**Kick-off: automated enclosed storage cell for totes**

Small factories and repair shops want their parts behind a locked skin and brought to one operator on call. They have no room for a warehouse system. We will build a closed, automated tote store, 30 a year, to order.

**Goods**
- Standard totes, 600 × 400 mm, 100 to 350 mm high, up to 50 kg gross. Only the base size is common; handles differ.
- At least 90 places.
- 70 totes an hour, in and out together. A called tote reaches the operator within 25 s.
- One tote can go in while another comes out. Incoming totes are identified by a code on their side and weighed.
- Totes are handed over 850 to 1,050 mm above the floor.

**Site**
- Floor space 5.0 × 4.0 m for everything that belongs to the cell; the operator stands in the 1 m gangway around it. Ceiling at 5.3 m.
- The floor carries 10 kN/m².
- Supply 3 × 380 V, 16 A; rated load 4 kW.
- Dry hall, 5 to 35 °C.

**Safety**
- The operator works at the opening while the machine runs. Safety distances follow ISO 13855 and ISO 13857.
- No load may drop if power or a drive element fails.
- A fitter must be able to get in, and get out without power.

**Cost**
- Factory cost aim: €60,000 per cell. At this volume, dedicated tooling must be cheap or shared.

**Our means**
We are a mid-sized builder of handling equipment with machining, sheet metal, welding, painting, assembly and controls. The laser takes 2 × 6 m sheets; the largest mill travels 2 m. Regular suppliers cover castings, forgings, mouldings, extrusions, gears, springs, rubber, circuit boards and standard drives.

## Design

**Ninety totes under a 5.3 m ceiling**

A lift with wide trays is the first candidate. Two stacks of eight trays, six totes each, hold 96. But every call lifts 300 kg of goods for one tote of 50: at 1.2 m/s that is 300 × 9.81 × 1.2 = 3.5 kW before the tray's own weight, nearly the whole rated load of 4 kW. A shuttle on each level needs eight vehicles and a lift for only 70 totes an hour. One stacker crane between two racks handles one tote at a time and needs one set of drives.

The totes stand with their long side across the aisle, at 480 mm pitch. Turned the other way they need 680 mm. A 5 m cell then has room for five columns, and even nine levels give 90 places before the port takes its share. My layout has seven columns, eight levels and two racks, less eight places at the port: 104.

The level pitch is 470 mm. A 350 mm tote and the 69 mm deep extended fork leave 51 mm for lifting and play. A ninth level would fit, but would leave about 65 mm above the roof, whose sheets are screwed on from above.

**Reaching 775 mm from an 800 mm fork**

The aisle is 900 mm and each rack 650 mm deep, so the fork reaches 775 mm both ways. A single slide would keep 25 mm of engagement. Three members, each step moving 387.5 mm, keep 412 mm. Pulling totes by their handles is out, since these differ.

The fork top is 270 mm wide and passes between ledges 300 mm apart. A tote base drawn in 10 mm a side still has 40 mm on each ledge.

At full reach, 50 kg of tote and 23 kg of fork hang on followers 250 mm apart. Taking all of it at the tote's centre, the outer pair carries 716 × (1 + 395/250) = 1.8 kN, or 0.9 kN each. The followers run in milled tracks of 42CrMo4; the bars around them are 6061.

A rack and pinion drives the middle member. A second pinion, between a fixed rack and the top member's rack, doubles the stroke. A belt could do this, but the gears tie the top member firmly to the motor's safety encoder. Base bars and ties are reamed together to set the fixed rack's height.

**One mast, held at both ends**

A second mast on the fork's other side would lengthen the chassis by about 180 mm and add another profile and rails. At 50 kg one mast is enough. With the fork out, 716 N × 0.775 m = 555 N m tips the crane sideways. Rollers on a top rail, 4.4 m above the floor rollers, hold this with about 130 N.

The mast is a 200 mm square 6063 extrusion, 4,015 mm long, beyond our mill. Its linear rails are therefore bedded in 1 mm of steel-filled epoxy against a ground gauge. Floor and top rail share one extrusion; crossbars, top rails and roof beams share another.

The chassis is mostly laser-cut S235, welded, then bored and faced in line for its bearing housings.

**What the drives must give**

I estimate the laden crane at 387 kg and its laden carriage at 116 kg.

| Axis | Need | Rated / peak | Speed |
|---|---|---|---|
| Travel | 387 × 1.5 = 580 N in a safe stop | 747 / 1,868 N | 0.8 m/s, held by its drive |
| Lift | 116 × (9.81 + 2.5) = 1,430 N | 1,568 / 3,919 N | 1.2 m/s |
| Fork, at middle member | 2 × 73 × 6 = 880 N, briefly | 597 / 1,492 N | 0.63 m/s, doubled at the top |

Peak output torques are 149, 225 and 45 N m, against reducers rated at 160, 230 and 45. The peaks assume 94% efficiency; the needs above take only 46, 82 and 26 N m.

A lift screw fails on length: 32 mm thick and 3.7 m long, it whirls at about 300 rpm, while 1.2 m/s on a 25 mm lead needs 2,880. Two steel-cord toothed belts do the job. At motor peak each pulls 2 kN; its clamp holds 3.5 kN by estimate.

Two spring-applied rail brakes grip at 2 kN each if power goes, a belt slackens or the carriage overspeeds. They slow it at (4,000 − 1,138)/116 = 25 m/s², so it stops from 1.4 m/s in 40 mm once they grip.

**Keeping the crane on its wheels**

With a full tote at the top, the centre of mass lies an estimated 2,030 mm above the rail and 474 mm behind the drive wheel. The crane tips at 9.81 × 474/2,030 = 2.3 m/s². Every millimetre of extra wheelbase would cost travel. Four counter rollers under the rail head, preloaded to 0.75 kN each, hold the crane down instead and add 1.5 kN to the drive wheel. Even so, a safe stop at 2.3 m/s² would need a wheel friction near 0.5 and load that wheel to 5.3 of its 5.5 kN. The ramp is therefore 1.5 m/s², which needs about 0.24 and 4.7 kN. As the wheel can still slip, a laser measures the true position.

**Handing totes to a person**

Two belt lanes, one in and one out, run at 950 mm. Full-width rollers would block the fork, so each lane has two edge belts. The crane-end idlers sit on short studs, because a through shaft would lie in the fork's path; the driven shaft is at the table end. Two full totes drag about 260 N, or 11 N m at the pulley; the gearmotor gives 20. The inbound lane stands on four load cells, and a reader looks 80 mm above its belt, low enough for a 100 mm tote.

A light curtain guards each lane, muted by four eyes while a tote passes. It stands 1,005 mm from the carriage and 230 mm from the fork's tip. With 65 ms reaction and a ramp of 1.5 m/s², the travel motor's full 1.26 m/s would need 1,448 mm. Its drive holds it to 0.8 m/s, which needs 1,600 × (0.065 + 0.8/1.5) = 957 mm. The throughput leaves time to slow the fork toward a lane to 0.6 m/s, then to 0.2 m/s over its last 200 mm, which needs 200 mm.

**Racks, frame and skin for 30 cells a year**

Rack ladders are welded from 30 × 50 × 2 tube. An upright carries at most 2.0 kN of goods and buckles at about 4.6 kN over its 4,472 mm. Roll-formed posts would need tooling that 30 cells a year won't repay.

The base is welded tube on 15 feet. Posts are sawn aluminium profiles, and panels are 1.2 mm DC01, laser cut and folded. Welded frames stray about 3 mm, so posts and table stand 4 mm off and are shimmed. Clamp strips hold the panel edges; with the strips off, and beside the hatch its hinges too, a panel comes out from the face. The one under the hatch needs the outside steps off first. Sheets in the base cover its two end bays and a strip along the rear, so an arm under the rear rim must reach about 985 mm to the fork, against 850 in ISO 13857.

**Cabinet, cables and access**

The mast keeps the fork from the last stretch of the rear rack, so the control cabinet goes there, beside the service hatch. One drag chain runs along the aisle and another up the mast. The hatch has a guard lock with a key release outside and an escape release inside.

**Order of building**

Base and floor rail come first. The crane's chassis gets its mast and axles beside them: wheels and pulleys are held from below while their axles are pushed through from the side. It is then set on the rail, and the crane is completed there. Until the top rail holds its mast, two ratchet straps from the fitters' kit stay it sideways. They run from lugs on M10 screws, 4,150 mm up, to the outer sills, through the gap that the ledges leave for the fork, so the racks can be built round them. A push of 200 N at the mast's top pulls one with 0.9 kN. The hoist lets go of the mast only when both are taut. Port frame, racks and cabinet follow, then posts, panels, table, lanes, outside steps and roof.

**Check against the brief**

- Totes: size met. The muted height equals the tallest tote's 350 mm, so it must be set with care; it leaves no tolerance, and the beam where muting ends is still to be worked out. Fork sag at 50 kg: to be tested.
- Places: met, 104.
- Call time: crane moves 7.2 s, slot pick 2.3, lane handover 4.7, belt 4.4; about 19 s. This and 70 an hour (51 s each): to be tested.
- One in while one comes out: met by layout. Code reading and weighing: to be tested.
- Handover height: met, 950 mm.
- Space: met. 4,865 mm long with the outside steps, about 3,610 deep with buttons and mains cord, 4,765 high. The open hatch uses the gangway.
- Floor: met as an average over the cell; the load under single feet is to be checked against the slab. My group estimate is 2,450 kg empty, but the pieces add up nearer 2,760. With 5,200 kg of goods that is 6.4 kN/m².
- Supply: laid out for 3 × 380 V, 16 A. Rated load: lift 2.0 kW, travel 0.64 kW at 0.8 m/s instead of 1.0 at full speed, 24 V circuits 0.65 kW, the fork waiting its turn; 3.3 kW, which leaves 0.7 kW for losses. To be tested.
- Temperature: 200 W into 55 m³/h warms the cabinet air by 11 K, to 46 °C in a 35 °C hall, and higher by whatever the closed cell, whose air the fan draws, is warmer than the hall; to be tested. The drives' ratings at that heat must be confirmed, or the fan enlarged. A start at 5 °C is to be tested too.
- Safety distances: to be tested. On paper they hold, with 48 mm spare for travel and only 20 for the fork's pick lift. A safe stop needs a wheel friction of about 0.24 and loads the drive wheel to 4.7 of its 5.5 kN. Both must be tested first. The fork's ramp of 6 m/s² needs a friction of 6/9.81 = 0.61 under the tote; if the rubber pads give less, the fork must run slower on a gentler ramp.
- Falling loads: rail brakes fitted; to be tested.
- Access: the releases are fitted. With the crane stopped at the hatch end, the cable channel on its mast stands only 400 mm behind the hatch's outer face, so getting in and out there is to be tested. A push lever on the mast's back, 1,170 mm above the floor, frees the travel brake through a Bowden cable without power. It is in reach from the hatch and from the aisle before it, so that the crane can be pushed clear; the force this takes is to be measured, and reaching the lever round the mast from the fork's side is to be tested. With the fork in a slot it can't be pushed: at the last column, 60 mm short of the end, the fitter must get through the 460 mm that are left, which is to be tested too; if he can't, the fork's brake needs a hand release as well. The hatch sill is 1,015 mm up. A step that the fitter brings may be gone when he climbs out, so three steps, 254 mm apart, are fixed outside as well as the two inside. They stand on the floor, tied to the base, and reach out 355 mm.
- Cost: not costed; parts and hours must be priced against the €60,000. One crane, shared extrusions, welded tube, bedded rails and bought drives serve it.

Two further points stay open: the welded base is 2.7 m wide and awkward to transport. Over the 2.55 m road limit, it must travel tilted or as a wide load, and the buyer must be asked about the way in. The seamless long-wall panels are sheets up to 4.6 m long and about 67 kg without their ribs that need careful handling, with lifting gear yet to be chosen.

design.py (build123d, millimetres) builds the pieces and their assembly, and ends with product, the parts list, where each made piece names the folder of its shop programs. Its other words: bodies: what moves as one, the first standing still; joins: how the copies of a body hold; joints: a tree, each at 0 in the pose drawn; stops: copies that meet at the end of a range; couples: gears, screws, belts and cables; cables: drawn only; order: each copy with the way it comes from, and how far; show: about six seconds of the product at work; bends: pressed aside as the other moves; carries: the load of its use; yearly: how many are made in a year; spec: the ratings, loads, sizes and flows of such a product; drives: what moves each axis; tools: tool points with their payload; tolerances: datums, sizes and fits that matter, by piece. Part 1 of 6:

FILE: design.py
"""I-BOX: an enclosed tote store with a stacker crane, two racks and a two-lane port."""

import contextlib
import functools
import math

from build123d import *


# ---- Enclosure
LENGTH, WIDTH, HEIGHT = 4500, 2700, 4760
HX, HY = LENGTH / 2, WIDTH / 2
FLOOR_GAP, RIM = 80, 60
BASE_TOP = FLOOR_GAP + RIM
CORNER, POST_W, POST_D, BAR = 80, 40, 80, 40  # corner post, wall post, rails and crossbars
EAVES = HEIGHT - BAR
POST_L = EAVES - BASE_TOP
PORT_POST, AISLE_Y, DOOR_POST = 630, 90, 385
CROSSBARS, SEAM, LINTEL = (995, 2465, 3725), 3490, 1490
PROFILE_WALL, CORE_D, CORE_BOSS, CORES = 3, 6.8, 13, (25, 55)  # cores from the outer face
REAR_POST_D = 62  # stands 18 behind the fork's tip at its stop
RECESS, CORNER_STRIP = 5, 30  # the white clamp strips: thickness, and width beside a corner
SKIN, SKIN_R, FLANGE, FLANGE_GAP, PANEL_IN, PANEL_GAP = 1.2, 2, 20, 6, 8, 2
POST_FACE, WALL_MID = RECESS + SKIN, (FLOOR_GAP + HEIGHT) / 2
TAB_H, TAB_L, TAB_SLOT, STRIP_BOSS = 40, 28, (10, 7), 10  # each end of a panel floats 2.5 along the wall and 1 in height
OUTER_TABS_Z = [WALL_MID + 1100 * k for k in range(-2, 3)]
FRONT_TABS_Z, REAR_TABS_Z = (1620, 2500, 3600, 4540), (300, 1240, 2500, 3600, 4540)  # the middle bays'
END_TABS_Z = (300, 900, 1100, 2360, 2560, 3620, 3820, 4540)
SHOE, SHOE_AT, SHOE_SCREWS_Z = (10, 30, 135), 43, (215, 255)
FRAME_GAP, FLOAT_HOLE, WASHER = 4, 15, (8.4, 23, 4)  # a welded frame strays 3: it stands 4 off what is screwed to it, and an M8 floats 3.5
WIDE_BAY, PORT_BAY = HX - CORNER - PORT_POST - POST_W / 2, 2 * PORT_POST - POST_W
FRONT_BAY, REAR_BAY = (HY - CORNER - DOOR_POST - POST_W / 2 + k * AISLE_Y for k in (1, -1))
DOOR_BAY = 2 * DOOR_POST - POST_W
RIB, RIB_D, RIB_GAP = 25, 50, 3
CROSS_TIE_X, CROSS_TIE_L, LIGHT_X, LIGHT_HOLE = 2130, 2220, 1200, 514
ROOF_BEAMS_X = (-CROSS_TIE_X, -PORT_POST, PORT_POST, CROSS_TIE_X)
ROOF_EDGE, ROOF_SCREWS_X, ROOF_SCREWS_Y = 4, (300, 1000, 1900), (-800, 800)

# ---- Door, monitor and signal light
DOOR_GAP, DOOR_T, DOOR_D = 3, 1.5, 25
DOOR_W, DOOR_H = DOOR_BAY - 2 * DOOR_GAP, CROSSBARS[1] - CROSSBARS[0] - BAR - 2 * DOOR_GAP
DOOR_Z = (CROSSBARS[0] + CROSSBARS[1]) / 2
WINDOW_W, WINDOW_H, WINDOW_R, WINDOW_T = 415, 995, 50, 5
GLAZING, GLAZING_T, GLAZING_STUDS_Z = 25, 2, (-480, -160, 160, 480)  # the pane's margin behind the door's skin
HINGES_Z, HINGE_H, HINGE_OUT, HINGE_HOLES, DOOR_SWING = (-500, 0, 500), 56, 8, (-16, 16), 180
HINGE_X = DOOR_BAY / 2 - DOOR_GAP / 2
HINGE_ARM = DOOR_POST - HINGE_X
LATCH_X, LATCH_HOLES, CAM_T, CAM_AT = -310, (-32, 32), 5, DOOR_D + 3.7
CAM_WASHER = (5.3, 15, 1.2)  # bore, outside, thickness
KEEPER_HOLES, KEEPER_DEPTH, DOOR_SWITCH_Z, SWITCH_DEPTH, STRAP_Z = (-45, 45), 45, 2000, 58, -600
INSIDE_HANDLE, KEY_RELEASE, KEY_HOLE = 75, (24, -80), 14  # the handle from the latch's axis; the key cylinder on the guard lock
LOCK_W, LOCK_HOLES, TONGUE_HOLES, INSIDE_STOP_Z, INSIDE_STOP_HOLES = 36, (-130, -30), (-16, 16), 1250, (-35, 35)
STEPS_Z, STEP_AT, STEP_D, STEP_H, STEP_T, STEP_SCREWS, STEP_SCREW_DROP = (480, 745), 86, 120, 40, 3, (44, 68), 22
OUTER_STEPS, OUTER_SIDE_D, OUTER_SIDE_T = ((254, 290), (508, 180), (762, 70)), 355, 4  # each step's height, and its middle from the wall's face
OUTER_SIDES_X = (FRAME_GAP - DOOR_BAY / 2 - OUTER_SIDE_T, DOOR_BAY / 2 - FRAME_GAP)
OUTER_TIE, OUTER_FLANGE = 25, 40
OUTER_TIES_X = [x + OUTER_TIE for x in OUTER_SIDES_X]
MONITOR_W, MONITOR_H, MONITOR_T, MONITOR_Z, MONITOR_OUT = 630, 375, 45, 1855, 190
VESA = 100  # VESA 100, M4
ARM_L, ARM_HOLES, MONITOR_ARM_T = MONITOR_OUT - MONITOR_T + RECESS, (131, 50), 3
LAMP_X, LAMP_Z, LAMP_OUT, LAMP_D, LAMP_HOLES = 2010, 2570, 100, 60, (-28, 28)
MAIN_SWITCH_Z, PANEL_EARTH_X, MAINS_X, CLIP_EAR = 1400, -110, -90, 19

# ---- Base and rails
FEET_X, FEET_Y = (-2210, -885, 0, 885, 2210), (-1230, AISLE_Y, 1230)
BASE_W, FOOT_PLATE, PAD, GUARD_Z = 80, 20, 12, 85
REAR_GUARD_D, CORD_NOTCH = 400, (30, 25)
SILL, SILL_L = 60, 4410
SILL_TOP = BASE_TOP + SILL
RAIL_H, RAIL_FOOT, RAIL_FOOT_T, RAIL_HEAD, RAIL_HEAD_H, RAIL_L, RAIL_BOLTS = 100, 140, 10, 70, 40, 4330, 52
RAIL_TOP = BASE_TOP + PAD + RAIL_H
RAIL_PADS_X = (-2130, -865, 20, 865, 2130)
BUFFER_X, BUFFER_Z, BUFFER_POST, LASER_Z, END_SWITCH_Z, SENSOR = 2170, 295, (40, 60), 345, 390, 36
SENSOR_Y = (BUFFER_POST[1] + SENSOR) / 2
TROUGH_Y, TROUGH_X, PORT_TROUGH_Y, TRAY_T, DUCT_Z = 290, (-1500, 1400), -1150, 2, 88

# ---- Racks
TOTE_L, TOTE_W, TOTE_H, PAYLOAD_KG = 600, 400, 320, 50  # standard tote, 600 x 400
AISLE, RACK_D, COLUMN, LEVEL = 900, 650, 480, 470
REACH = (AISLE + RACK_D) / 2
LADDERS_X = [-1920 + COLUMN * k for k in range(8)]
LEVELS_Z = [700 + LEVEL * k for k in range(8)]
UPRIGHT_W, UPRIGHT_D, LEDGE_W, LEDGE_H, LEDGE_T = 30, 50, 75, 30, 2
UPRIGHT_Y = (RACK_D - UPRIGHT_D) / 2
BACK_STOP, BACK_STOP_X, BACK_STOP_RISE = 12, 78, 120  # 13 behind a tote's corner, 21 beside the fork
LADDER_PLATE, LADDER_BOLT, TIE_H = 4, 32, 40
RACK_TOP = EAVES - TIE_H
RACKS_Y = (AISLE_Y - REACH, AISLE_Y + REACH)
SILLS_Y = [y + k * UPRIGHT_Y for y in RACKS_Y for k in (-1, 1)]
BRACED_X, BRACE_NODES_Z, BRACE_OFF, BRACE_W = LADDERS_X[0:3:2], [680 + 2 * LEVEL * k for k in range(5)], 22, 25
BRACE_L = math.hypot(2 * COLUMN, 2 * (LEVEL - BRACE_OFF))  # each diagonal passes between the fork's ways

# ---- Crane; x from the fork's centre, heights with the carriage down
TRAVEL, LIFT = (-1740, 1260), 3400
AT_X, AT_LIFT = -1200, 533
WHEEL_D, HUB_L, AXLE_D, SEAT_D, STUB_D = 160, 84, 40, 35, 30
AXLE_Z = RAIL_TOP + WHEEL_D / 2
IDLE_X, HOIST_X, DRIVE_X = -280, 387, 760  # wheelbase 1040: with 50 kg at the top, its weight alone holds the crane down to 2.3 m/s2
CHASSIS_X, CHASSIS_Z, CHASSIS_T, GUSSET_Z, GUSSET_R = (-380, 860), (257, 410), 10, 805, 30
MAST, MAST_X, MAST_Z = 200, 350, (425, 4440)
MAST_FOOT_T = MAST_Z[0] - CHASSIS_Z[1]
MAST_BOSS, MAST_BOLTS_X, MAST_BOLTS_Z, HEAD_BOLTS_Z = 15, (375, 520), (480, 630, 780), (4320, 4410)
SHIM_T, SPOT_FACE, RAIL_BED = 2, (152, 1), 1
CHASSIS_W = MAST + 2 * SHIM_T  # between the sides
SIDE_Y = CHASSIS_W / 2 + CHASSIS_T
HOUSING_Y = SIDE_Y - SPOT_FACE[1]
SPIGOT_D, HOUSING_D, HOUSING_T, HOUSING_PCD, BEARING_Y = 90, 150, 12, 130, 88
BORE_RING = (75, 2.65, 2.5)  # DIN 472 for a 72 bore: groove, its width, the ring's thickness
ROLLER_D, ROLLER_PLATES_X, ROLLER_PLATE_T, ROLLER_OFF, HEAD_ROLLER_X = 62, (-120, 595), 12, 40, 470
ROLLER_Y = (RAIL_HEAD + ROLLER_D) / 2 + 0.1
COUNTER_D, COUNTER_SQUEEZE, HANGER_T, HANGER_SCREWS = 40, 0.5, 10, (17, 75)
COUNTER_Z, HANGER_Y = RAIL_TOP - RAIL_HEAD_H - COUNTER_D / 2 + COUNTER_SQUEEZE, RAIL_HEAD / 2 + 3
GUIDE_Y, GUIDE_Z, GUIDE_L, GUIDE_PITCH, BLOCK_H = 72, 430, 3880, 60, 40  # size 25 profile rail
GUIDE_HOLES = [20 + GUIDE_PITCH * k for k in range(GUIDE_L // GUIDE_PITCH + 1)]
PULLEY_TEETH, BELT_PITCH, PULLEY_R, BELT_T, BELT_W, BELT_Y = 36, 10, 56.4, 2.5, 32, 22  # AT10
IDLER_Z, HEAD_Z, HEAD_T, HEAD_PLATE_T, TENSION_Y = 4520, (4280, 4600), 15, 12, 55
HEAD_SCREWS_X, STOP_SCREWS_X = (350, 530), (275, 308)
LIFT_FLAG, LIFT_FLAG_SCREWS, FLAG_GAP = (-115, 830), (-6, 6), 4
LIFT_SWITCH_X, SWITCH_NOSE = 467, 56  # the noses stand 66 behind the blocks and catches, so that only the flag comes within their range
LIFT_SLOW = 450  # braking from 1.2 m/s takes 290; from 0.3 m/s, 10 of the 11 between an end switch and its buffer
LIFT_SWITCHES_Z = [LIFT_FLAG[1] + z for z in (1, LIFT_SLOW, LIFT - LIFT_SLOW, LIFT - 1)]
CHASSIS_DECK_Z, SLACK_BODY, SLACK_SCREWS = 370, (70, 30, 20), [(-25, -10), (-25, 10)]
SLACK_LEVER, SLACK_LEAN, SLACK_SWING, SLACK_ROLLER, SLACK_PRESS = 45, 25, 20, 18, 0.3
SLACK_TIP = [SLACK_LEVER * f(math.radians(SLACK_LEAN)) for f in (math.sin, math.cos)]
SLACK_X = HOIST_X - PULLEY_R - BELT_T + SLACK_PRESS - SLACK_ROLLER / 2 - SLACK_TIP[0]  # the lever's pivot; its roller presses on the belt's back
SCALE_Y, SCALE_Z, SCALE_T = 91, (560, 4040), 1.7
READ_HEAD, READ_HEAD_W = (SCALE_Y, 600), 12
CARRIAGE_Z, CARRIAGE_H, CARRIAGE_W, CARRIAGE_T, ARM_T = 420, 420, 260, 12, 15
CARRIAGE_X = MAST_X - BLOCK_H - CARRIAGE_T
BLOCKS_Z, CATCH_Z, ANCHOR_Z, ARM_SCREWS_Z = (475, 785), 705, 630, (450, 590, 730)
ARM_Y, LIFT_BUFFER = (CARRIAGE_W - ARM_T) / 2, (295, 66)
ANCHOR_T, ANCHOR_W, CLAMP_T, CLAMP_TEETH, CLAMP_L, CLAMP_AT = 18, 94, 14, 15, 152, 78
CLAMP_HOLES = [(y, z) for y in (-42, 0, 42) for z in (-45, 45)]
CLAMP_SCREWS = [(y, k * CLAMP_AT + z) for k in (-1, 1) for y, z in CLAMP_HOLES]
ANCHOR_SCREWS = [(y, z) for y in (-BELT_Y, BELT_Y) for z in (-CLAMP_AT, 0, CLAMP_AT)]
DECK_Z, DECK_T, DECK_SCREWS_X = 500, 8, (-50, 50, 150)
TOTE_GUIDE_X, TOTE_GUIDE_Z, TOTE_GUIDE_T, TOTE_GUIDE_SCREWS_Z = TOTE_W / 2 + 6, (667, 857), 4, (695, 835)
YOKE_Y, YOKE_T, YOKE_W, YOKE_SCREWS_X = 215, 12, 35, (-78, 140)
BOARD_X, BOARD_W, BOARD_L, BOARD_T, BOARD_R = 160, 64, 170, 1.6, 3
EYE_X, EYE_Y, LOAD_EYE_Y, CABLE_HOLE_Y = 165, 385, 100, 265
BOARD_PLUGS = {"J1": (20, 0)} | {f"J{n + 2}": (-15, 22 * n - 55) for n in range(6)}  # the trunk, then six sensors
CRANE_BOX_Z, CHAIN_D, CHAIN_OUT, CHAIN_HOLES = 950, 46, 32, (-18, 18)  # a chain's middle stands CHAIN_OUT off its seat
AISLE_CHAIN_X, CHAIN_ARM_X, CHAIN_ARM_Z, CHAIN_ARM_T = 1100, 514, 406, 4
RISER_Y, RISER_Z, RISER_SCREWS_Z, SHELF_Z = 60, (1200, 2420), (1250, 1810, 2370), 749
MAST_CHAIN, CARRIAGE_CHAIN = (520, 2450), (265, 680)
TRAVEL_RATIO, HOIST_RATIO, FORK_RATIO = 20, 15, 15
TRAVEL_SPEED = 800  # held by the drive; the motor could give 1257
BRAKE_LEVER, BRAKE_LEVER_HOLES, BRAKE_PULL = (-74, 1170), (-60, 60), (0, 48, -145)  # the lever on the mast's back; where its cable enters the travel servo
STAY_Z = 4150
SERVOS = {  # flange, spigot, bolt circle, screw, shaft, shaft length, length, rated N m
    "fork": (60, 50, 70, 5, 14, 30, 150, 1.27),
    "travel": (80, 70, 90, 6, 19, 35, 180, 3.18),
    "hoist": (100, 95, 115, 8, 19, 40, 230, 6.37),
}
REDUCER_AXIS, REDUCER_NECK, FORK_REDUCER_L = 62, 110, 95

# ---- Fork; heights from the middle member's underside
FORK_L, FORK_W, FORK_BAR, FORK_DROP = 800, 220, 20, 80
TOP_W, GRIP_W = 270, 26  # passes 15 from each ledge; the pads lie at its edges
STROKE = REACH / 2
HARD_STOP = STROKE + 2.5
TRACK_X, TRACK_W, TRACK_H, TRACK_GROOVE, GROOVES_Z = 64, 24, 55, 12, (14.5, 40.5)
FOLLOWER_D, FOLLOWERS_Y, SLIDERS_Y, NUT_SEAT = 19, (-380, -130, 130, 380), (-265, 0, 265), (20, 8)
MODULE, PINION_TEETH, DOUBLER_TEETH, RACK_TEETH, BACKLASH, GEAR_W, RACK_H = 1.5, 40, 24, 169, 0.06, 20, 14
TOP_Z, TOP_T, GRIP_T = 58, 8, 3
BLOCK_Z, TIE_Z, PINION_X = (21, 41), (-23, -3), -36
PINION_Z = BLOCK_Z[0] - RACK_H + MODULE - MODULE * PINION_TEETH / 2
STOP_D, STOP_H, TOP_STOP_H, STOP_LANES, INNER_Y = 16, 20, 14, (20, 40), 55
OUTER_Y = HARD_STOP + STOP_D - INNER_Y
STATIONS_Y = (-OUTER_Y, -INNER_Y, INNER_Y, OUTER_Y)
BAR_X = FORK_W / 2 - FORK_BAR
BAR_SCREWS_Y, TOP_SCREWS_Y, FLAG_Y = (-360, -60, 60, 360), (-340, -200, -60, 60, 200, 340), 230
FORK_FLANGE_PCD, FORK_SHAFT_HOLE, GROOVE_PLAY, LEAD_IN = 84, 26, 0.05, 10
TIE_W, DOWELS_Y, SLOT_EYE, SLOT_EYE_TILT = 40, (-13, 13), (340, -52), 50

# ---- Port
TABLE_Y, TABLE_Z, TUBE, SHEET = -2148, (75, 943), 40, 1.5  # the frame under the skin
JAMB_X = PORT_BAY / 2
TABLE_X = JAMB_X - FRAME_GAP
TABLE_FRONT_X = TABLE_X - 2  # sill, legs and lane beam stand clear of the skin's folds; its sides lie on the rails
TABLE_FEET_X, TABLE_FEET_Y = (-540, 0, 540), -2090
UPRIGHT_AT, UPRIGHT_BOLTS_Z = -HY + POST_D / 2, ((300, 830), (330, 860))
TABLE_RAIL_L = UPRIGHT_AT - TABLE_Y - 1.5 * TUBE
SKIN_SCREWS_Y, FASCIA_SCREW_Y, LOW_RAIL_Z = (-2050, -1420), -1880, 165
FASCIA_X, FASCIA_Z, FASCIA_END, FASCIA_T, BUTTON_Z = TABLE_X + 20, (870, 965), -1860, 2, 922
DIVIDER_W, LINER_Y, LINER_Z, LINER_SCREWS_Z = 80, (-1270, -365), 880, (1050, 1400)
CEILING_SCREWS_X, RESET = (160, 460), (-1600, 820)
CURTAIN_Y, CURTAIN_Z, CURTAIN_H, CURTAIN_EAR = -1320, 1217, 542, 18  # the beams pass 230 before the fork's tip at its stop
CURTAIN_SCREWS_Z = (CURTAIN_Z - 160, CURTAIN_Z + 160)
LANE_X, LANE_TOP, GUIDE_TOP, GUIDE_RAMP = 310, 950, 1005, (-1980, -1915)
READER = (RACKS_Y[0], LANE_TOP + 80)  # looks over the lane's side and under the rim of the lowest tote
CAP_WALL, CAP_H, CAP_TAPER, BEAM_SLIT = 2, 14, 9, 10
CAP_SEAT, CAP_SKIRT, INNER_CAP_Y, CAP_SCREWS_Y = 993, (7, 14), (-1315, -365), (-1240, -840, -440)  # behind the curtain
PICK_LIFT = 50  # the fork carries a tote 20 over the lane's stops
LANE_Y, LANE_HALF, LANE_T, LANE_Z = (-2092, -348), 210, 6, 800
LANE_PULLEY_D, LANE_BELT_T, LANE_BELT_X, LANE_AXLES_Y = 80, 3, (152.5, 207.5), (-2045, -425)
LANE_AXLE_Z = LANE_TOP - LANE_BELT_T - LANE_PULLEY_D / 2
BED_W, BED_Y, BED_SCREWS_Y, LANE_DECK_END = 60, (-1995, -475), (-1900, -1235, -570), -1150
LANE_BARS_Y, CELL_X, CELL_H, LANE_EYE = (-2058, -445), 150, 30, (-480, 970)
LANE_STOP, LANE_STOP_L, LANE_STOP_HOLES, NIP_Y = (-362, 960), 58, (-9, 9), -2074  # the stops stand 15 behind a tote at the handover
V_GROOVE, WEAR_T, WEAR_SCREW = (7, 5), 8, (14, 30)  # for a K6 guide
JACK_AT, JACK_T, JACK_AXIS, JACK_HOLES, SLIDE_L = 53, 15, 8, (-14, 14), 40
DECK_EYE_X, PICK_EYE_Y, MUTING_Y = 100, -2070, (-130, -50, 50, 130)  # two muting eyes on each side of the curtain, left and right in turn
DECK_EYES = [(DECK_EYE_X, PICK_EYE_Y), *[(DECK_EYE_X * (-1) ** n, CURTAIN_Y + y) for n, y in enumerate(MUTING_Y)]]
LANE_BEAM_Z = LANE_Z - CELL_H - TUBE / 2

# ---- Control cabinet
CABINET_X, CABINET_Y, CABINET_W, CABINET_D, CABINET_H, BEARER_X = 1830, 680, 600, 250, 1000, 230
CABINET_Z = SILL_TOP + TIE_H
TREAD_Y, TREAD_W, TREAD_T, TREAD_SCREWS_Y = (225, 650), 540, 5, (260, 470)
ENTRIES, ENTRY_SCREWS = [-180 + 20 * k for k in range(19)], (150, 28)
VENT, VENT_Y, VENTS_Z, PLATE_EARTH, DUCT_EARTH_Y = 92, 100, (160, 860), (245, 400), 900
PLATE_Y, PLATE_T, PLATE_BOLTS, DIN_RAILS_Z, DRIVES_Z, ENTRY_Y = 225, 3, (245, (65, 935)), (300, 530), 790, 85
WALL_UNITS = {  # x, width, height, depth
    "Hoist drive": (-170, 90, 190, 180), "Travel drive": (-75, 70, 190, 170), "Fork drive": (0, 50, 190, 160),
    "Mains filter": (90, 60, 190, 90), "Braking resistor": (180, 60, 190, 30),
}
DIN_UNITS = {  # rail, places, width, height, depth
    "Breaker": (0, (-200, -140), 54, 90, 75), "Contactor": (0, (-80, -30), 45, 85, 95), "Power supply": (0, (40,), 80, 125, 110),
    "Terminal strip": (0, (155,), 130, 60, 50), "Controller": (1, (-150,), 150, 100, 75), "Network switch": (1, (-50,), 30, 100, 80),
    "Safety controller": (1, (15,), 70, 100, 110), "Lane controller": (1, (90, 145), 45, 100, 90),
}

PITCH = {3: 0.5, 4: 0.7, 5: 0.8, 6: 1, 8: 1.25, 10: 1.5, 12: 1.75, 20: 2.5, 22: 1}
CLEAR = {3: 3.4, 4: 4.5, 5: 5.5, 6: 6.6, 8: 9, 10: 11, 12: 13.5}
KEYS = {5: (5, 3), 6: (6, 3.5), 8: (7, 4), 12: (8, 5)}  # DIN 6885 width: height, depth in the shaft
RIVET_NUTS = {4: (6, 9, 5), 5: (7, 10, 6), 6: (9, 12, 7), 8: (11, 14, 8.5), 12: (16, 20, 13)}  # hole, length as set, length of thread
PILOT, EDGE, TIGHT = 3.4, 0.5, 0.02  # hole for a 4.2 tapping screw; lead-in chamfer; interference of a bearing
END_PLAY = 0.2  # behind each bearing of a shaft that spans a welded or sawn width
POINT = math.tan(math.radians(31))  # a 118 degree drill's point, per mm of radius
X, Y, Z = Vector(1, 0, 0), Vector(0, 1, 0), Vector(0, 0, 1)
BOTH = (-1, 1)

S235, DC01, DX51, C45 = "mild steel S235", "steel DC01", "galvanised steel DX51D", "steel C45"
AL6063, AL6061, AL5052, FREE = "aluminium 6063-T6", "aluminium 6061-T6", "aluminium 5052-H32", "free-cutting steel 11SMnPb30"
WHITE, IVORY, SILVER, GREY, ORANGE = "#fbfbfb paint", "#e8e2dd paint", "#c4c6c8 paint", "#8d9398 paint", "#e2701e paint"
BLACK, ALUMINIUM, STEEL, ZINC, BLACKENED = "black plastic", "aluminium", "steel", "zinc steel", "blackened steel"


# ======== Features

PIECES, MAKERS, FEATURES = {}, {}, {}
_features = []


def piece(name, maker, entry):
    """Lists a piece. FEATURES keeps the sections, profiles and holes that it is built from."""

    @functools.cache
    def make():
        _features.clear()
        part = maker()
        FEATURES[name] = list(_features)
        if threads := [f["thread"] for f in _features if "thread" in f]:
            entry["threads"] = threads
        return part

    PIECES[name], MAKERS[name] = entry, make
    return make


def title(maker):
    return maker.__name__[5:].replace("_", " ").capitalize()


def made(material, finish):
    return lambda maker: piece(title(maker), maker, {"folder": maker.__name__[5:], "material": material, "finish": finish})


def bought(name, finish, grams=None, **more):
    return lambda maker: piece(title(maker), maker, {"bought": name, "finish": finish, **({"grams": grams} if grams else {}), **more})


def at(origin, z=Z, x=None):
    """A place whose z axis, and x axis if given, point these ways."""
    z = Vector(z)
    return Plane(origin, x_dir=x or (Y if abs(z.X) > 0.9 else X), z_dir=z).location


def block(x0, x1, y0, y1, z0, z1, mode=Mode.ADD):
    with Locations(((x0 + x1) / 2, (y0 + y1) / 2, (z0 + z1) / 2)):
        Box(abs(x1 - x0), abs(y1 - y0), abs(z1 - z0), mode=mode)


def rod(d, start, along, length, mode=Mode.ADD):
    with Locations(at(start, along)):
        Cylinder(d / 2, length, align=(Align.CENTER, Align.CENTER, Align.MIN), mode=mode)


def nearest(sketch, u, v):
    return sketch.vertices().sort_by_distance((u, v, 0))[0]


def outline(points, plane=Plane.XY):
    """A face through corners (u, v) or (u, v, radius)."""
    area = sum(a[0] * b[1] - b[0] * a[1] for a, b in zip(points, [*points[1:], points[0]]))
    with BuildSketch(plane) as face:
        Polygon(*[p[:2] for p in points][:: 1 if area > 0 else -1], align=None)
        for u, v, radius in (p for p in points if len(p) == 3):
            fillet(nearest(face, u, v), radius)
    return face.sketch


def oblong(u0, u1, v0, v1, radius, plane=Plane.XY):
    with BuildSketch(plane) as face, Locations(((u0 + u1) / 2, (v0 + v1) / 2)):
        RectangleRounded(u1 - u0, v1 - v0, radius)
    return face.sketch


def slot(u0, v0, u1, v1, width, plane=Plane.XY):
    with BuildSketch(plane) as face, Locations(((u0 + u1) / 2, (v0 + v1) / 2)):
        SlotCenterToCenter(math.hypot(u1 - u0, v1 - v0), width, rotation=math.degrees(math.atan2(v1 - v0, u1 - u0)))
    return face.sketch


def folded(points, thickness, radius, plane=Plane.XY):
    """The section of a folded sheet: one face runs through points, the metal lies to its left."""
    ways = [(Vector(b) - Vector(a)).normalized() for a, b in zip(points, points[1:])]
    near, far = [], []
    for k, point in enumerate(points):
        a, b = ways[max(k - 1, 0)], ways[min(k, len(ways) - 1)]
        other = Vector(point) + Z.cross(a + b) * (thickness / (1 + a.dot(b)))
        turn = a.cross(b).Z
        radii = [(), ()] if abs(turn) < 1e-6 else [(radius + thickness,), (radius,)][:: 1 if turn > 0 else -1]
        near.append((*point, *radii[0]))
        far.append((other.X, other.Y, *radii[1]))
    return outline(near + far[::-1], plane)


def spun(points):
    """The solid that an outline of (radius, z) sweeps about z."""
    return Solid.revolve(Face(Wire.make_polygon([(r, 0, z) for r, z in points])), 360, Axis.Z)


def stock(kind, length, start=0, **size):
    """A sawn length of bar or tube along z."""
    with BuildSketch(Plane.XY.offset(start)) as section:
        if kind == "box":
            size["r"] = 1.5 * size["wall"]
            RectangleRounded(size["w"], size["h"], size["r"])
            RectangleRounded(size["w"] - 2 * size["wall"], size["h"] - 2 * size["wall"], size["r"] - size["wall"], mode=Mode.SUBTRACT)
        elif kind == "rect":
            Rectangle(size["w"], size["h"])
        elif kind == "round":
            Circle(size["d"] / 2)
        elif kind == "angle":
            w, h, t = size["w"], size["h"], size["wall"]
            Polygon((0, 0), (w, 0), (w, t), (t, t), (t, h), (0, h), align=None)
        else:
            w, h, t = size["w"] / 2, size["h"], size["wall"]
            Polygon((-w, 0), (w, 0), (w, h), (w - t, h), (w - t, t), (t - w, t), (t - w, h), (-w, h), align=None)
    extrude(section.sketch, length)
    _features.append({"kind": "stock", "section": {"type": kind, **size}, "from": start, "to": start + length})


def extruded(section, length, start=0):
    """A sawn length of an aluminium profile along z."""
    extrude(Pos(0, 0, start) * section, length, dir=Z)
    _features.append({"kind": "profile", "face": section.face(), "from": start, "to": start + length})


def broken(steps, side):
    """Corners (radius, z) along steps (diameter, from, to), with a chamfer on each edge that stands out and a taper before each small step."""
    points = []
    for k, (d, z0, z1) in enumerate(steps):
        before, after = (steps[i][0] if 0 <= i < len(steps) else d - 9 * side for i in (k - 1, k + 1))
        r, c = d / 2, EDGE * side
        rise, fall = (d - before) * side, (d - after) * side
        points += [(r - c, z0), (r, z0 + EDGE)] if rise > 3 * EDGE else [(r, z0 + (-3 * EDGE < rise < 0))]
        points += [(r, z1 - EDGE), (r - c, z1)] if fall > 3 * EDGE else [(r, z1 - (-3 * EDGE < fall < 0))]
    return points


def turned(outside, inside=()):
    """A turned body about z, from steps (diameter, from, to)."""
    outer, inner = broken(outside, 1), broken(inside, -1)
    add(spun(outer + (inner[::-1] or [(0, outer[-1][1]), (0, outer[0][1])])))
    _features.append({"kind": "turned", "outside": outside, "inside": inside, "outer": outer, "inner": inner})


def ring_groove(d, z, width):
    add(spun([(d / 2, z), (d, z), (d, z + width), (d / 2, z + width)]), mode=Mode.SUBTRACT)
    _features.append({"kind": "groove", "d": d, "z": z, "width": width})


def cut_holes(points, along, profile, **hole):
    along = Vector(along)
    with Locations(*[at(p, along) for p in points]):
        add(spun([(0, 0), *profile, *([] if profile[-1][0] == 0 else [(0, profile[-1][1])])]), mode=Mode.SUBTRACT)
    for p in points:
        _features.append({"kind": "hole", "at": Vector(p), "along": along, **hole})
        if d := hole.get("tap"):
            end = Vector(p) + along * hole["thread_depth"]
            _features[-1]["thread"] = {"male": False, "d": d, "pitch": PITCH[d], "from": list(Vector(p)), "to": list(end)}


def drill(points, along, d, depth, blind=False, ream=False):
    """Plain holes; a blind one ends in the drill's point."""
    tip = [(0, depth + POINT * d / 2)] if blind else []
    cut_holes(points, along, [(d / 2, 0), (d / 2, depth), *tip], d=d, depth=depth, blind=blind, ream=ream)


def tap(points, along, d, depth, blind=False):
    """Tapped holes with depth of thread; a blind one is drilled deeper."""
    core = round(d - PITCH[d] + 0.01, 1)
    deep = depth + 1.75 * PITCH[d] * blind
    tip = [(core / 2, depth), (core / 2, deep), (0, deep + POINT * core / 2)] if blind else []
    cut_holes(points, along, [(d / 2, 0), (d / 2, depth), *tip], d=core, depth=deep, blind=blind, tap=d, thread_depth=depth)


def sunk(points, along, screw, across, wall, mouth=14):
    """Key holes in a tube's near wall, for screws that bear on its far one."""
    along = Vector(along)
    drill(points, along, mouth, across - wall - 2)
    drill([Vector(p) + along * across for p in points], -along, CLEAR[screw], wall)


def nut_holes(points, along, d, wall):
    """Holes for blind rivet nuts, in a wall too thin to tap."""
    drill(points, along, RIVET_NUTS[d][0], wall)


def tap_core(z, along, d, depth, places):
    """Threads in the core holes of a profile's end."""
    cut_holes([(x, y, z) for x, y in places], along, [(d / 2, 0), (d / 2, depth)], d=round(d - PITCH[d], 1), depth=depth + 5, blind=True, tap=d, thread_depth=depth)


def countersink(points, along, screw, depth):
    """Holes for ISO 10642 screws."""
    d, mouth = CLEAR[screw], round(2.24 * screw, 2)
    cut_holes(points, along, [(mouth / 2, 0), (d / 2, (mouth - d) / 2), (d / 2, depth)], d=d, depth=depth, blind=False, countersink=mouth)


def stud(d, start, along, length):
    """A threaded stem of a bought part."""
    rod(d, start, along, length)
    end = Vector(start) + along * length
    _features.append({"kind": "stud", "thread": {"male": True, "d": d, "pitch": PITCH[d], "from": list(Vector(start)), "to": list(end)}})


def keyseat(d, width, z, length):
    """A DIN 6885 seat on the +x side of a shaft of diameter d."""
    floor = d / 2 - KEYS[width][1]
    extrude(slot(0, z - (length - width) / 2, 0, z + (length - width) / 2, width, Plane.YZ.offset(floor)), d, mode=Mode.SUBTRACT)
    _features.append({"kind": "keyseat", "d": d, "width": width, "z": z, "length": length, "floor": floor})


def keyway(d, width, z0, z1):
    """A DIN 6885 keyway on the +x side of a bore of diameter d."""
    top = d / 2 + KEYS[width][0] - KEYS[width][1] + 0.3
    block(0, top, -width / 2, width / 2, z0, z1, Mode.SUBTRACT)
    _features.append({"kind": "keyway", "width": width, "to": top, "z0": z0, "z1": z1})


def involute_teeth(teeth, z0, z1):
    """Cuts the gaps of a 20 degree spur gear; a tooth stands on +x."""
    pitch_r, alpha = MODULE * teeth / 2, math.radians(20)
    base, root = pitch_r * math.cos(alpha), pitch_r - 1.25 * MODULE
    low, high = max(base, root + 0.3 * MODULE), pitch_r + 1.2 * MODULE

    def flank(r, side):
        roll = math.acos(min(base / r, 1))
        half = (math.pi * MODULE / 2 + BACKLASH) / (2 * pitch_r) - math.tan(alpha) + alpha + math.tan(roll) - roll
        return r * math.cos(half), side * r * math.sin(half)

    with BuildSketch(Plane.XY.offset(z0), mode=Mode.PRIVATE) as gap:
        with BuildLine():
            for side in BOTH:
                ThreePointArc(*[flank(r, side) for r in (low, (low + high) / 2, high)])
            foot = flank(low, 1)[1] - 0.2 * MODULE
            Polyline(flank(low, -1), (root, -foot), (root, foot), flank(low, 1))
            Line(flank(high, -1), flank(high, 1))
        make_face()
    with PolarLocations(0, teeth, 180 / teeth):
        add(extrude(gap.sketch, z1 - z0, dir=Z, mode=Mode.PRIVATE), mode=Mode.SUBTRACT)
    _features.append({"kind": "teeth", "teeth": teeth, "z0": z0, "z1": z1})


def bolt_circle(pcd, z=0, angle=45):
    """Four places on a circle about z, each angle degrees off the y axis."""
    u, v = (pcd / 2 * f(math.radians(angle)) for f in (math.sin, math.cos))
    return [(i * u, k * v, z) for i in BOTH for k in BOTH]


# ======== Standard parts

SCREWS = {"Cap": "ISO4762", "Button": "ISO7380", "Countersunk": "ISO10642", "Set": "ISO4026", "Hexagon": "ISO4017"}
CAP_HEAD = {3: 5.5, 4: 7, 5: 8.5, 6: 10, 8: 13, 10: 16, 12: 18}
NUTS = {5: (8, 4.7), 6: (10, 5.2), 8: (13, 6.8), 12: (18, 10.8), 20: (30, 18)}
BEARINGS = {6802: (15, 17.9, 24, 5), 6002: (15, 20.4, 32, 9), 6204: (20, 28.6, 47, 14), 6207: (35, 46.5, 72, 17)}


def hexagon(across, z0, z1, mode=Mode.ADD):
    with BuildSketch(Plane.XY.offset(z0)) as face:
        RegularPolygon(across / 2, 6, major_radius=False)
    extrude(face.sketch, z1 - z0, mode=mode)


def make_screw(kind, d, length):
    r = d / 2
    head, top = {
        "Cap": lambda: ([(r, 0), (CAP_HEAD[d] / 2, 0), (CAP_HEAD[d] / 2, 0.9 * d), (0.45 * CAP_HEAD[d], d)], d),
        "Button": lambda: ([(r, 0), (0.875 * d, 0), (0.875 * d, 0.08 * d), (0.7 * d, 0.33 * d), (0.4 * d, 0.55 * d)], 0.55 * d),
        "Countersunk": lambda: ([(r, -0.62 * d), (1.12 * d, 0)], 0),
        "Set": lambda: ([(r, 0)], 0),
        "Hexagon": lambda: ([(r, 0)], 0),
        "Tapping": lambda: ([(r, 0), (4, 0), (4, 1.8), (2.6, 3.4)], 3.4),
    }[kind]()
    tip = [(0.4, -length), (r, 0.8 * d - length)] if kind == "Tapping" else [(r - 0.5, -length), (r, 0.5 - length)]
    with BuildPart() as screw:
        add(spun([(0, -length), *tip, *head, (0, top)]))
        if kind == "Hexagon":
            hexagon(NUTS[d][0], 0, round(0.66 * d, 1))
        else:
            hexagon(d * (0.75 if kind == "Cap" else 0.55), top - 0.35 * d, top, Mode.SUBTRACT)
    return screw.part


def make_nut(d, insert=0):
    flats, height = NUTS[d]
    with BuildPart() as nut:
        hexagon(flats, 0, height)
        if insert:
            rod(0.9 * flats, (0, 0, height), Z, insert)
        rod(d, (0, 0, 0), Z, height + insert, Mode.SUBTRACT)
    return nut.part


def make_rivet_nut(d):  # without its flush rim and the bulge that setting raises
    hole, length, thread = RIVET_NUTS[d]
    with BuildPart() as nut:
        rod(hole, (0, 0, 0), -Z, length)
        drill([(0, 0, 0)], -Z, d + 0.3, length - thread)
        tap([(0, 0, -length)], Z, d, thread)
    return nut.part


def make_key(width, length):
    with BuildPart() as key:
        extrude(slot(0, (width - length) / 2, 0, (length - width) / 2, width, Plane.YZ), KEYS[width][0])
    return key.part


def make_race(number, outer):
    bore, step, outside, width = BEARINGS[number]
    d0, d1 = (step + 0.1, outside) if outer else (bore, step)
    c0, c1 = (0, 0.3) if outer else (0.3, 0)
    with BuildPart() as race:
        add(spun(list(dict.fromkeys([(d0 / 2, c0), (d0 / 2 + c0, 0), (d1 / 2 - c1, 0), (d1 / 2, c1), (d1 / 2, width - c1), (d1 / 2 - c1, width), (d0 / 2 + c0, width), (d0 / 2, width - c0)]))))
    return race.part


def make_snap_ring(groove, back, thickness):
    with BuildPart() as ring:
        rod(groove + 1.6 * back, (-0.2 * back, 0, 0), Z, thickness)
        rod(groove, (0, 0, 0), Z, thickness, Mode.SUBTRACT)
        block(0, groove, -1, 1, 0, thickness, Mode.SUBTRACT)
    return ring.part


def standard(name, maker, sizes, sold_as, **more):
    """Lists a standard part the first time it is used, and gives its name."""
    if name not in PIECES:
        piece(name, lambda: maker(*sizes), {"bought": sold_as, **more})
    return name


def screw(kind, d, length):
    if kind == "Tapping":
        return standard(f"Tapping screw {d}x{length}", make_screw, (kind, d, length), f"TAPPING {d}x{length}", finish=ZINC)
    return standard(f"{kind} screw M{d}x{length}", make_screw, (kind, d, length), f"{SCREWS[kind]} M{d}x{length}", finish=BLACKENED if kind == "Cap" else ZINC)


def nut(d):
    return standard(f"Nut M{d}", make_nut, (d,), f"ISO4032 M{d}", finish=BLACKENED)


def lock_nut(d):
    return standard(f"Lock nut M{d}", make_nut, (d, 0.3 * d), f"ISO7040 M{d}", finish=ZINC)


def rivet_nut(d):
    return standard(f"Rivet nut M{d}", make_rivet_nut, (d,), f"blind rivet nut M{d}, steel, knurled, flush rim", finish=ZINC, material="cold-heading steel C10C")


def key(width, length):
    return standard(f"Key {width}x{length}", make_key, (width, length), f"parallel key DIN 6885 A {width} x {KEYS[width][0]} x {length}", finish=STEEL, material=C45)


def races(number):
    sold_as = f"BEARING {number}" if number != 6207 else "sealed ball bearing 6207-2RS, 35 x 72 x 17"
    return [standard(f"Bearing {number} {side} ring", make_race, (number, side == "outer"), sold_as, finish=STEEL) for side in ("inner", "outer")]


def snap_ring(shaft, *sizes):
    return standard(f"Snap ring {shaft}", make_snap_ring, sizes, f"circlip DIN 471 {shaft} x {sizes[2]}", finish=BLACKENED, material="spring steel", flexible=True)


@bought("circlip DIN 472 72 x 2.5", BLACKENED, material="spring steel", flexible=True)
def make_bore_ring():  # of even width and without its lugs
    groove, _, thickness = BORE_RING
    with BuildPart() as p:
        rod(groove, (0, 0, 0), Z, thickness)
        rod(groove - 10, (0, 0, 0), Z, thickness, Mode.SUBTRACT)
        block(0, groove, -1, 1, 0, thickness, Mode.SUBTRACT)
    return p.part


def washer(bore, outside, thickness):
    with BuildPart() as p:
        rod(outside, (0, 0, 0), Z, thickness)
        drill([(0, 0, 0)], Z, bore, thickness)
    return p.part


@bought("heavy washer DIN 6340 for M8, 8.4 x 23 x 4, hardened and tempered", ZINC, material=C45)
def make_heavy_washer():
    return washer(*WASHER)


@bought("large washer DIN 9021 for M5, 5.3 x 15 x 1.2", ZINC, material=DC01)
def make_cam_washer():  # covers the square hole of the latch's cam
    return washer(*CAM_WASHER)


@bought("CLINCH M5", ZINC)
def make_clinch_nut():
    with BuildPart() as p:
        add(spun([(2.5, -0.9), (3.2, -0.9), (3.2, 0), (4.35, 0), (4.35, 2), (2.5, 2)]))
    return p.part


def clinch_stud(length):
    with BuildPart() as p:
        add(spun([(0, 0), (2.5, 0), (2.5, length - 0.6), (1.9, length), (0, length)]))
    return p.part


@bought("STUD M5x10", ZINC)
def make_earth_stud():
    return clinch_stud(10)


@bought("STUD M5x15", IVORY)
def make_door_stud():  # pressed in flush and coated with the door
    return clinch_stud(15)


@bought("ISO10642 M5x14", WHITE)
def make_strip_screw():  # flush, its head painted white
    return make_screw("Countersunk", 5, 14)


@bought("ISO2338 5x20", STEEL)
def make_dowel():
    with BuildPart() as p:
        add(spun([(0, 0), (2, 0), (2.5, 0.5), (2.5, 19.5), (2, 20), (0, 20)]))
    return p.part


LUG_MOUTH = Vector(20, 0, 3)


@bought("ring terminal M5 for 6 mm2, with toothed washer", ZINC, 2, material="copper")
def make_earth_lug():
    with BuildPart() as p:
        rod(10, (0, 0, 0), Z, 1)
        block(0, 10, -3, 3, 0, 1)
        rod(5.6, LUG_MOUTH, -X, 12)
        drill([(0, 0, 1)], -Z, CLEAR[5], 1)
    return p.part


@bought("cord clamp for a 14 cable, rubber lined", ZINC, 15, material=DC01)
def make_cord_clamp():
    with BuildPart() as p:
        extrude(outline([(-10, 0), (CLIP_EAR + 9, 0), (CLIP_EAR + 9, 2), (10, 2), (10, 18, 8), (-10, 18, 8)], Plane.XZ), 10, both=True)
        rod(14, (0, -10, 9), Y, 20, Mode.SUBTRACT)
        drill([(CLIP_EAR, 0, 2)], -Z, CLEAR[5], 2)
    return p.part


@bought("hexagon spacer M3 x 10, male and female", "brass", 2)
def make_board_spacer():
    with BuildPart() as p:
        hexagon(5.5, 0, 10)
        stud(3, (0, 0, 0), -Z, 6)
        tap([(0, 0, 10)], -Z, 3, 6, blind=True)
    return p.part


# ======== Bought units of the enclosure


@bought("levelling foot M20 x 70, pad 100, 25 kN", BLACK, 520, material=S235)
def make_foot():
    with BuildPart() as p:
        add(spun([(0, 0), (50, 0), (50, 10), (42, 20), (20, 30), (15, 33), (15, 38), (0, 38)]))
        stud(20, (0, 0, 38), Z, 70)
    return p.part


@bought("levelling foot M12 x 60, pad 50, 8 kN", BLACK, 120, material=S235)
def make_table_foot():
    with BuildPart() as p:
        add(spun([(0, 0), (25, 0), (25, 10), (20, 22), (11, 32), (11, 40), (0, 40)]))
        stud(12, (0, 0, 40), Z, 58)
    return p.part


HINGE = "surface hinge 56 x 60, zinc, black"


def hinge_leaf(side):
    block(side * 8, side * 30, HINGE_OUT - 5, HINGE_OUT, -HINGE_H / 2, HINGE_H / 2)
    drill([(side * HINGE_ARM, HINGE_OUT - 5, z) for z in HINGE_HOLES], Y, CLEAR[5], 5)


@bought(HINGE, BLACK, 45, material="zinc")
def make_hinge_post_leaf():
    with BuildPart() as p:
        hinge_leaf(1)
        for z0, z1 in ((-HINGE_H / 2, -12.1), (12.1, HINGE_H / 2)):
            rod(15, (0, 0, z0), Z, z1 - z0)
            block(0, 9, 0, HINGE_OUT, z0, z1)
        rod(6, (0, 0, -13), Z, 26)
    return p.part


@bought(HINGE, BLACK, 35, material="zinc")
def make_hinge_door_leaf():
    with BuildPart() as p:
        hinge_leaf(-1)
        rod(15, (0, 0, -12), Z, 24)
        block(-9, 0, 0, HINGE_OUT, -12, 12)
        rod(6.1, (0, 0, -12), Z, 24, Mode.SUBTRACT)
    return p.part


LATCH = "quarter-turn latch with wing knob and detent, without a lock"


@bought(LATCH, "#5a5a5a plastic", 70, material="zinc")
def make_latch_body():
    with BuildPart() as p:
        extrude(oblong(-11, 11, -43, 43, 8, Plane.XZ), 8)
        rod(18, (0, 0, 0), Y, DOOR_D)
        rod(10.1, (0, -8, 0), Y, DOOR_D + 8, Mode.SUBTRACT)
        tap([(0, 0, z) for z in LATCH_HOLES], -Y, 4, 5.6, blind=False)
    return p.part


@bought(LATCH, "#5a5a5a plastic", 30, material="zinc")
def make_latch_knob():
    with BuildPart() as p:
        extrude(oblong(-7, 7, -20, 20, 6, Plane.XZ.offset(8.1)), 10)
        rod(10, (0, -8.1, 0), Y, DOOR_D + 8.2)
        rod(14, (0, CAM_AT, 0), -Y, CAM_AT - DOOR_D - 0.1)
        block(-4, 4, CAM_AT, CAM_AT + CAM_T - 0.2, -4, 4)
        tap([(0, CAM_AT + CAM_T - 0.2, 0)], -Y, 5, 10, blind=True)
    return p.part


@bought("cylindrical handle 20 x 40, stud M6 x 8", "red plastic", 20, material="PA6")
def make_inside_handle():
    with BuildPart() as p:
        add(spun([(0, 0), (7, 0), (10, 10), (10, 37), (7, 40), (0, 40)]))
        stud(6, (0, 0, 0), -Z, 8)
    return p.part


GUARD_LOCK = "guard-locking safety switch, spring-locked 1.5 kN, freed by 24 V 7 W, two channels, key release in front, escape release behind, padlock hasp"


@bought(GUARD_LOCK, "yellow plastic", 480)
def make_door_switch():
    with BuildPart() as p:
        block(0, LOCK_W, -20, 20, -150, 20)
        block(6, LOCK_W - 6, -20, 8, -2, 2, Mode.SUBTRACT)
        rod(24, (LOCK_W / 2, 20, -80), Y, 22)  # the escape release, pushed from inside
        drill([(LOCK_W, 0, z) for z in LOCK_HOLES], -X, CLEAR[5], LOCK_W)
    return p.part


@bought(GUARD_LOCK, STEEL, 70, material="zinc")
def make_key_release():  # a key through the door's skin draws the bolt without power and opens the lock's contacts
    (x, z), face = KEY_RELEASE, DOOR_T + 2 - SWITCH_DEPTH
    with BuildPart() as p:
        rod(20, (x, -20, z), -Y, -face - 20)
        block(x - 1, x + 1, face, face + 20, z - 4, z + 4, Mode.SUBTRACT)
    return p.part


@bought("coded tongue for the guard lock", STEEL, 25, material="stainless steel 304")
def make_door_tongue():
    with BuildPart() as p:
        block(-8, 8, 0, 2.5, -24, 24)
        block(-8, 8, 0, SWITCH_DEPTH + 2, -1, 1)
        drill([(0, SWITCH_DEPTH - 6, 1)], -Z, 8, 2)
        drill([(0, 0, z) for z in TONGUE_HOLES], Y, CLEAR[5], 2.5)
    return p.part


@bought("emergency stop button in a slim box, two break contacts, 24 V 6 A", "yellow plastic", 90)
def make_inside_stop():
    with BuildPart() as p:
        block(0, 30, -16, 16, -45, 45)
        rod(22, (30, 0, 0), X, 12)
        rod(32, (42, 0, 0), X, 10)
        drill([(30, 0, z) for z in INSIDE_STOP_HOLES], -X, CLEAR[5], 30)
    return p.part


MONITOR = "27 inch touch monitor with panel PC, 24 V 45 W, VESA 100"


@bought(MONITOR, "#2b2b2b plastic", 5200)
def make_monitor():
    with BuildPart() as p:
        extrude(oblong(-MONITOR_W / 2, MONITOR_W / 2, -MONITOR_H / 2, MONITOR_H / 2, 8, Plane.XZ.offset(20)), MONITOR_T - 20)
        extrude(oblong(-200, 200, -130, 130, 20, Plane.XZ), 20)
        block(18 - MONITOR_W / 2, MONITOR_W / 2 - 18, -MONITOR_T, 4 - MONITOR_T, 20 - MONITOR_H / 2, MONITOR_H / 2 - 20, Mode.SUBTRACT)
        tap([(i * VESA / 2, 0, k * VESA / 2) for i in BOTH for k in BOTH], -Y, 4, 9, blind=True)
    return p.part


@bought(MONITOR, "#030303 plastic", 1200)
def make_monitor_screen():
    with BuildPart() as p:
        block(18 - MONITOR_W / 2, MONITOR_W / 2 - 18, 1 - MONITOR_T, 4 - MONITOR_T, 20 - MONITOR_H / 2, MONITOR_H / 2 - 20)
    return p.part


@bought("grommet for a 30 hole", "black rubber", 6, material="rubber EPDM")
def make_grommet():
    with BuildPart() as p:
        add(spun([(5.2, -2), (17, -2), (17, 0), (15, 0), (15, SKIN + 2), (16, SKIN + 2), (15, SKIN + 5), (5.2, SKIN + 5)]))
    return p.part


LAMP = "LED signal tower 60 with buzzer and folding wall bracket, 24 V 5 W"

@bought(LAMP, "#9b9d98 plastic", 450)
def make_signal_light():
    with BuildPart() as p:
        extrude(oblong(-24, 24, -40, 40, 6, Plane.XZ), 8)
        extrude(outline([(-8, -20), (-8, 20), (-LAMP_OUT, 12), (-LAMP_OUT, -12)], Plane.YZ.offset(-10)), 20)
        rod(30, (-16, -LAMP_OUT, 0), X, 32)
        rod(16, (0, -LAMP_OUT, 0), -Y, 42)
        with Locations((0, -LAMP_OUT, 0)):
            add(spun([(0, 0), (9, 0), (9, 70), (24, 82), (LAMP_D / 2, 100), (LAMP_D / 2, 115), (20, 115), (20, 315), (LAMP_D / 2, 315), (LAMP_D / 2, 355), (26, 360), (0, 360)]))
        tap([(0, 0, z) for z in LAMP_HOLES], -Y, 5, 8)
    return p.part


@bought(LAMP, "#22e070 plastic", 150)
def make_signal_lens():
    with BuildPart() as p, Locations((0, -LAMP_OUT, 0)):
        add(spun([(20, 115), (LAMP_D / 2, 115), (LAMP_D / 2, 315), (20, 315)]))
    return p.part


@bought("main switch 3-pole 400 V 25 A, lockable, front mounted", "red plastic", 260)
def make_main_switch():
    with BuildPart() as p:
        extrude(oblong(-45, 45, -45, 45, 5, Plane.XZ), 8)
        rod(56, (0, -8, 0), -Y, 12)
        block(-7, 7, -20, -38, -30, 30)
        rod(54, (0, 0, 0), Y, 70)
        tap([(k * 34, 0, k * 34) for k in BOTH], -Y, 5, 8)
    return p.part


@bought("emergency stop button 22 mm, two break contacts, 24 V 6 A", "#9a5a52 plastic", 60)
def make_stop_button():
    with BuildPart() as p:
        add(spun([(0, 0), (14.5, 0), (14.5, 6), (11, 6), (11, 12), (16, 12), (16, 18), (11, 22), (0, 23)]))
        stud(22, (0, 0, 0), -Z, 14)
        rod(20, (0, 0, -14), -Z, 22)
    return p.part


@bought("key switch 22 mm, spring return, 24 V 6 A", BLACK, 70)
def make_reset_switch():
    with BuildPart() as p:
        add(spun([(0, 0), (14.5, 0), (14.5, 6), (11, 6), (11, 18), (0, 18)]))
        block(-4, 4, -1, 1, 8, 18, Mode.SUBTRACT)
        stud(22, (0, 0, 0), -Z, 14)
        rod(20, (0, 0, -14), -Z, 22)
    return p.part


@bought("ring nut M22 x 1", BLACK, 5)
def make_button_nut():
    with BuildPart() as p:
        hexagon(27, 0, 6)
        tap([(0, 0, 0)], Z, 22, 6)
    return p.part


@bought("safety light curtain bar, type 4, 14 mm resolution, 525 field, partial muting, 15 ms, 24 V 3 W", "#c9c9c4 plastic", 300)
def make_light_curtain():  # a sender and a receiver to each lane; the lowest beam runs 9 over the deck
    h = CURTAIN_H / 2
    with BuildPart() as p:
        block(0, 20, -8, 8, -h, h)
        block(0, 3, 8, CURTAIN_EAR + 9, 60 - h, h - 60)
        drill([(3, CURTAIN_EAR, z - CURTAIN_Z) for z in CURTAIN_SCREWS_Z], -X, CLEAR[4], 3)
    return p.part


@bought("code reader, Ethernet, 24 V 4 W", "blue plastic", 170)
def make_code_reader():
    with BuildPart() as p:
        block(-35, 35, -22, 22, 0, 45)
        rod(28, (0, 0, 0), Z, 4, Mode.SUBTRACT)
        tap([(k * 27, 0, 0) for k in BOTH], Z, 4, 9, blind=True)
    return p.part


@bought("LED bar light 1000, 24 V 18 W", "white plastic", 600)
def make_aisle_light():
    with BuildPart() as p:
        block(-500, 500, 0, 25, -15, 15)
        for k in BOTH:
            block(k * 500, k * 525, 0, 3, -15, 15)
        drill([(k * LIGHT_HOLE, 3, 0) for k in BOTH], -Y, CLEAR[4], 3)
    return p.part


@bought("stacking tote 600 x 400 x 320", "#2f62b5 plastic", 2400, material="PP", prop=True)
def make_tote():
    with BuildPart() as p:
        extrude(oblong(10 - TOTE_W / 2, TOTE_W / 2 - 10, 10 - TOTE_L / 2, TOTE_L / 2 - 10, 15), TOTE_H)
        for z in (12, TOTE_H - 25):
            extrude(oblong(-TOTE_W / 2, TOTE_W / 2, -TOTE_L / 2, TOTE_L / 2, 20, Plane.XY.offset(z)), 25 if z > 12 else 8)
        extrude(oblong(13 - TOTE_W / 2, TOTE_W / 2 - 13, 13 - TOTE_L / 2, TOTE_L / 2 - 13, 12, Plane.XY.offset(5)), TOTE_H, mode=Mode.SUBTRACT)
        block(-60, 60, -TOTE_L / 2, TOTE_L / 2, TOTE_H - 70, TOTE_H - 35, Mode.SUBTRACT)
    return p.part


# ======== Bought units of the crane


def servo_case(size):
    """Flange, stator, brake, encoder and two plugs behind z = 0."""
    flange, spigot, pcd, bolt, shaft, _, length, _ = SERVOS[size]
    brake, cap = -0.6 * length, -0.85 * length
    with BuildPart() as p:
        extrude(oblong(-flange / 2, flange / 2, -flange / 2, flange / 2, 4), -8)
        rod(spigot - 0.04, (0, 0, 0), Z, 3)
        for z0, z1, across in ((-8, brake, flange - 3), (brake, cap, flange - 6)):
            with BuildSketch(Plane.XY.offset(z0)) as body:
                RegularPolygon(across / 2, 8, major_radius=False, rotation=22.5)
            extrude(body.sketch, z1 - z0)
        rod(flange - 12, (0, 0, cap), -Z, length + cap)
        for z, d in servo_plugs(size):
            rod(d, (flange / 2 - 8, 0, z), X, 30)
        rod(shaft + 0.1, (0, 0, 3), -Z, 3 - cap, Mode.SUBTRACT)
        rod(flange / 2 + 1, (0, 0, -14), -Z, -brake - 19, Mode.SUBTRACT)
        drill(bolt_circle(pcd, -8), Z, CLEAR[bolt], 8)
    return p.part


def servo_plugs(size):
    """Height and diameter of the power plug and the encoder plug."""
    length = SERVOS[size][6]
    return (-0.68 * length, 22), (-0.92 * length, 16)


def servo_rotor(size):
    flange, _, _, _, shaft, out, length, _ = SERVOS[size]
    with BuildPart() as p:
        rod(shaft, (0, 0, out), -Z, out + 0.84 * length)
        rod(flange / 2, (0, 0, -14.1), -Z, 0.6 * length - 19.2)
        block(0, shaft / 2 + 2, -2.5, 2.5, 9, out - 2)
    return p.part


def motor_seat(size, place):
    """The recess and tapped holes of a reducer's input flange, whose face is z = 0 of place."""
    _, spigot, pcd, bolt, *_ = SERVOS[size]
    inward = -Plane(place).z_dir
    rod(spigot, place.position, inward, 3.5, Mode.SUBTRACT)
    tap([(place * Pos(p)).position for p in bolt_circle(pcd)], inward, bolt, 14)


def reducer_input(size, d, length):
    """The input pinion with its keyed socket; the motor's flange is at z = 0."""
    shaft, out = SERVOS[size][4:6]
    with BuildPart() as p:
        rod(d, (0, 0, 6), Z, length - 6)
        rod(d + 6, (0, 0, 20), Z, 8)
        rod(shaft, (0, 0, 6), Z, out - 5, Mode.SUBTRACT)
        block(0, shaft / 2 + 2.2, -2.5, 2.5, 6, out + 1, Mode.SUBTRACT)
    return p.part


def angle_reducer(size):
    """The output lies along z; the motor stands on +x."""
    flange = SERVOS[size][0]
    with BuildPart() as p:
        add(spun([(0, -4), (30.98, -4), (30.98, 0), (HOUSING_D / 2, 0), (HOUSING_D / 2, 12), (52, 12), (52, 108), (48, 112), (0, 112)]))
        rod(76, (0, 0, REDUCER_AXIS), X, REDUCER_NECK - 14)
        extrude(oblong(-flange / 2, flange / 2, REDUCER_AXIS - flange / 2, REDUCER_AXIS + flange / 2, 4, Plane.YZ.offset(REDUCER_NECK - 14)), 14)
        rod(40, (0, 0, -4), Z, 6, Mode.SUBTRACT)
        rod(50.1, (0, 0, 1.9), Z, 100.2, Mode.SUBTRACT)
        rod(40.1, (0, 0, REDUCER_AXIS), X, REDUCER_NECK, Mode.SUBTRACT)
        rod(46.1, (REDUCER_NECK - 19.95, 0, REDUCER_AXIS), -X, 8.1, Mode.SUBTRACT)
        drill(bolt_circle(HOUSING_PCD, 12, 30), -Z, CLEAR[8], 12)
        motor_seat(size, at((REDUCER_NECK, 0, REDUCER_AXIS), X))
    return p.part


def reducer_hub(d, bore, width, z0, z1):
    with BuildPart() as p:
        turned([(d, z0, z1)], [(bore, z0, z1)])
        keyway(bore, width, z0, z1)
    return p.part


TRAVEL_SERVO = "servo motor 1 kW 400 V 3000 rpm, absolute safety encoder, 24 V spring-applied holding brake with hand release for a Bowden cable"
HOIST_SERVO = "servo motor 2 kW 400 V 3000 rpm, absolute safety encoder, 24 V spring-applied brake 12 N m"
FORK_SERVO = "servo motor 400 W 400 V 3000 rpm, absolute safety encoder, 24 V holding brake"
TRAVEL_GEAR = "right-angle planetary reducer 20:1, 160 N m, hollow output 30"
HOIST_GEAR = "right-angle planetary reducer 15:1, 230 N m, hollow output 30"
FORK_GEAR = "planetary reducer 15:1, 45 N m, hollow output 14"


@bought(TRAVEL_SERVO, "black paint", 3100)
def make_travel_servo():
    _, y, z = BRAKE_PULL
    with BuildPart() as p:
        add(servo_case("travel"))
        block(-12, 12, 30, y + 12, z, z + 30)  # the brake's hand release
    return p.part


@bought(TRAVEL_SERVO, STEEL, 900)
def make_travel_rotor():
    return servo_rotor("travel")


@bought(HOIST_SERVO, "black paint", 5900)
def make_hoist_servo():
    return servo_case("hoist")


@bought(HOIST_SERVO, STEEL, 1900)
def make_hoist_rotor():
    return servo_rotor("hoist")
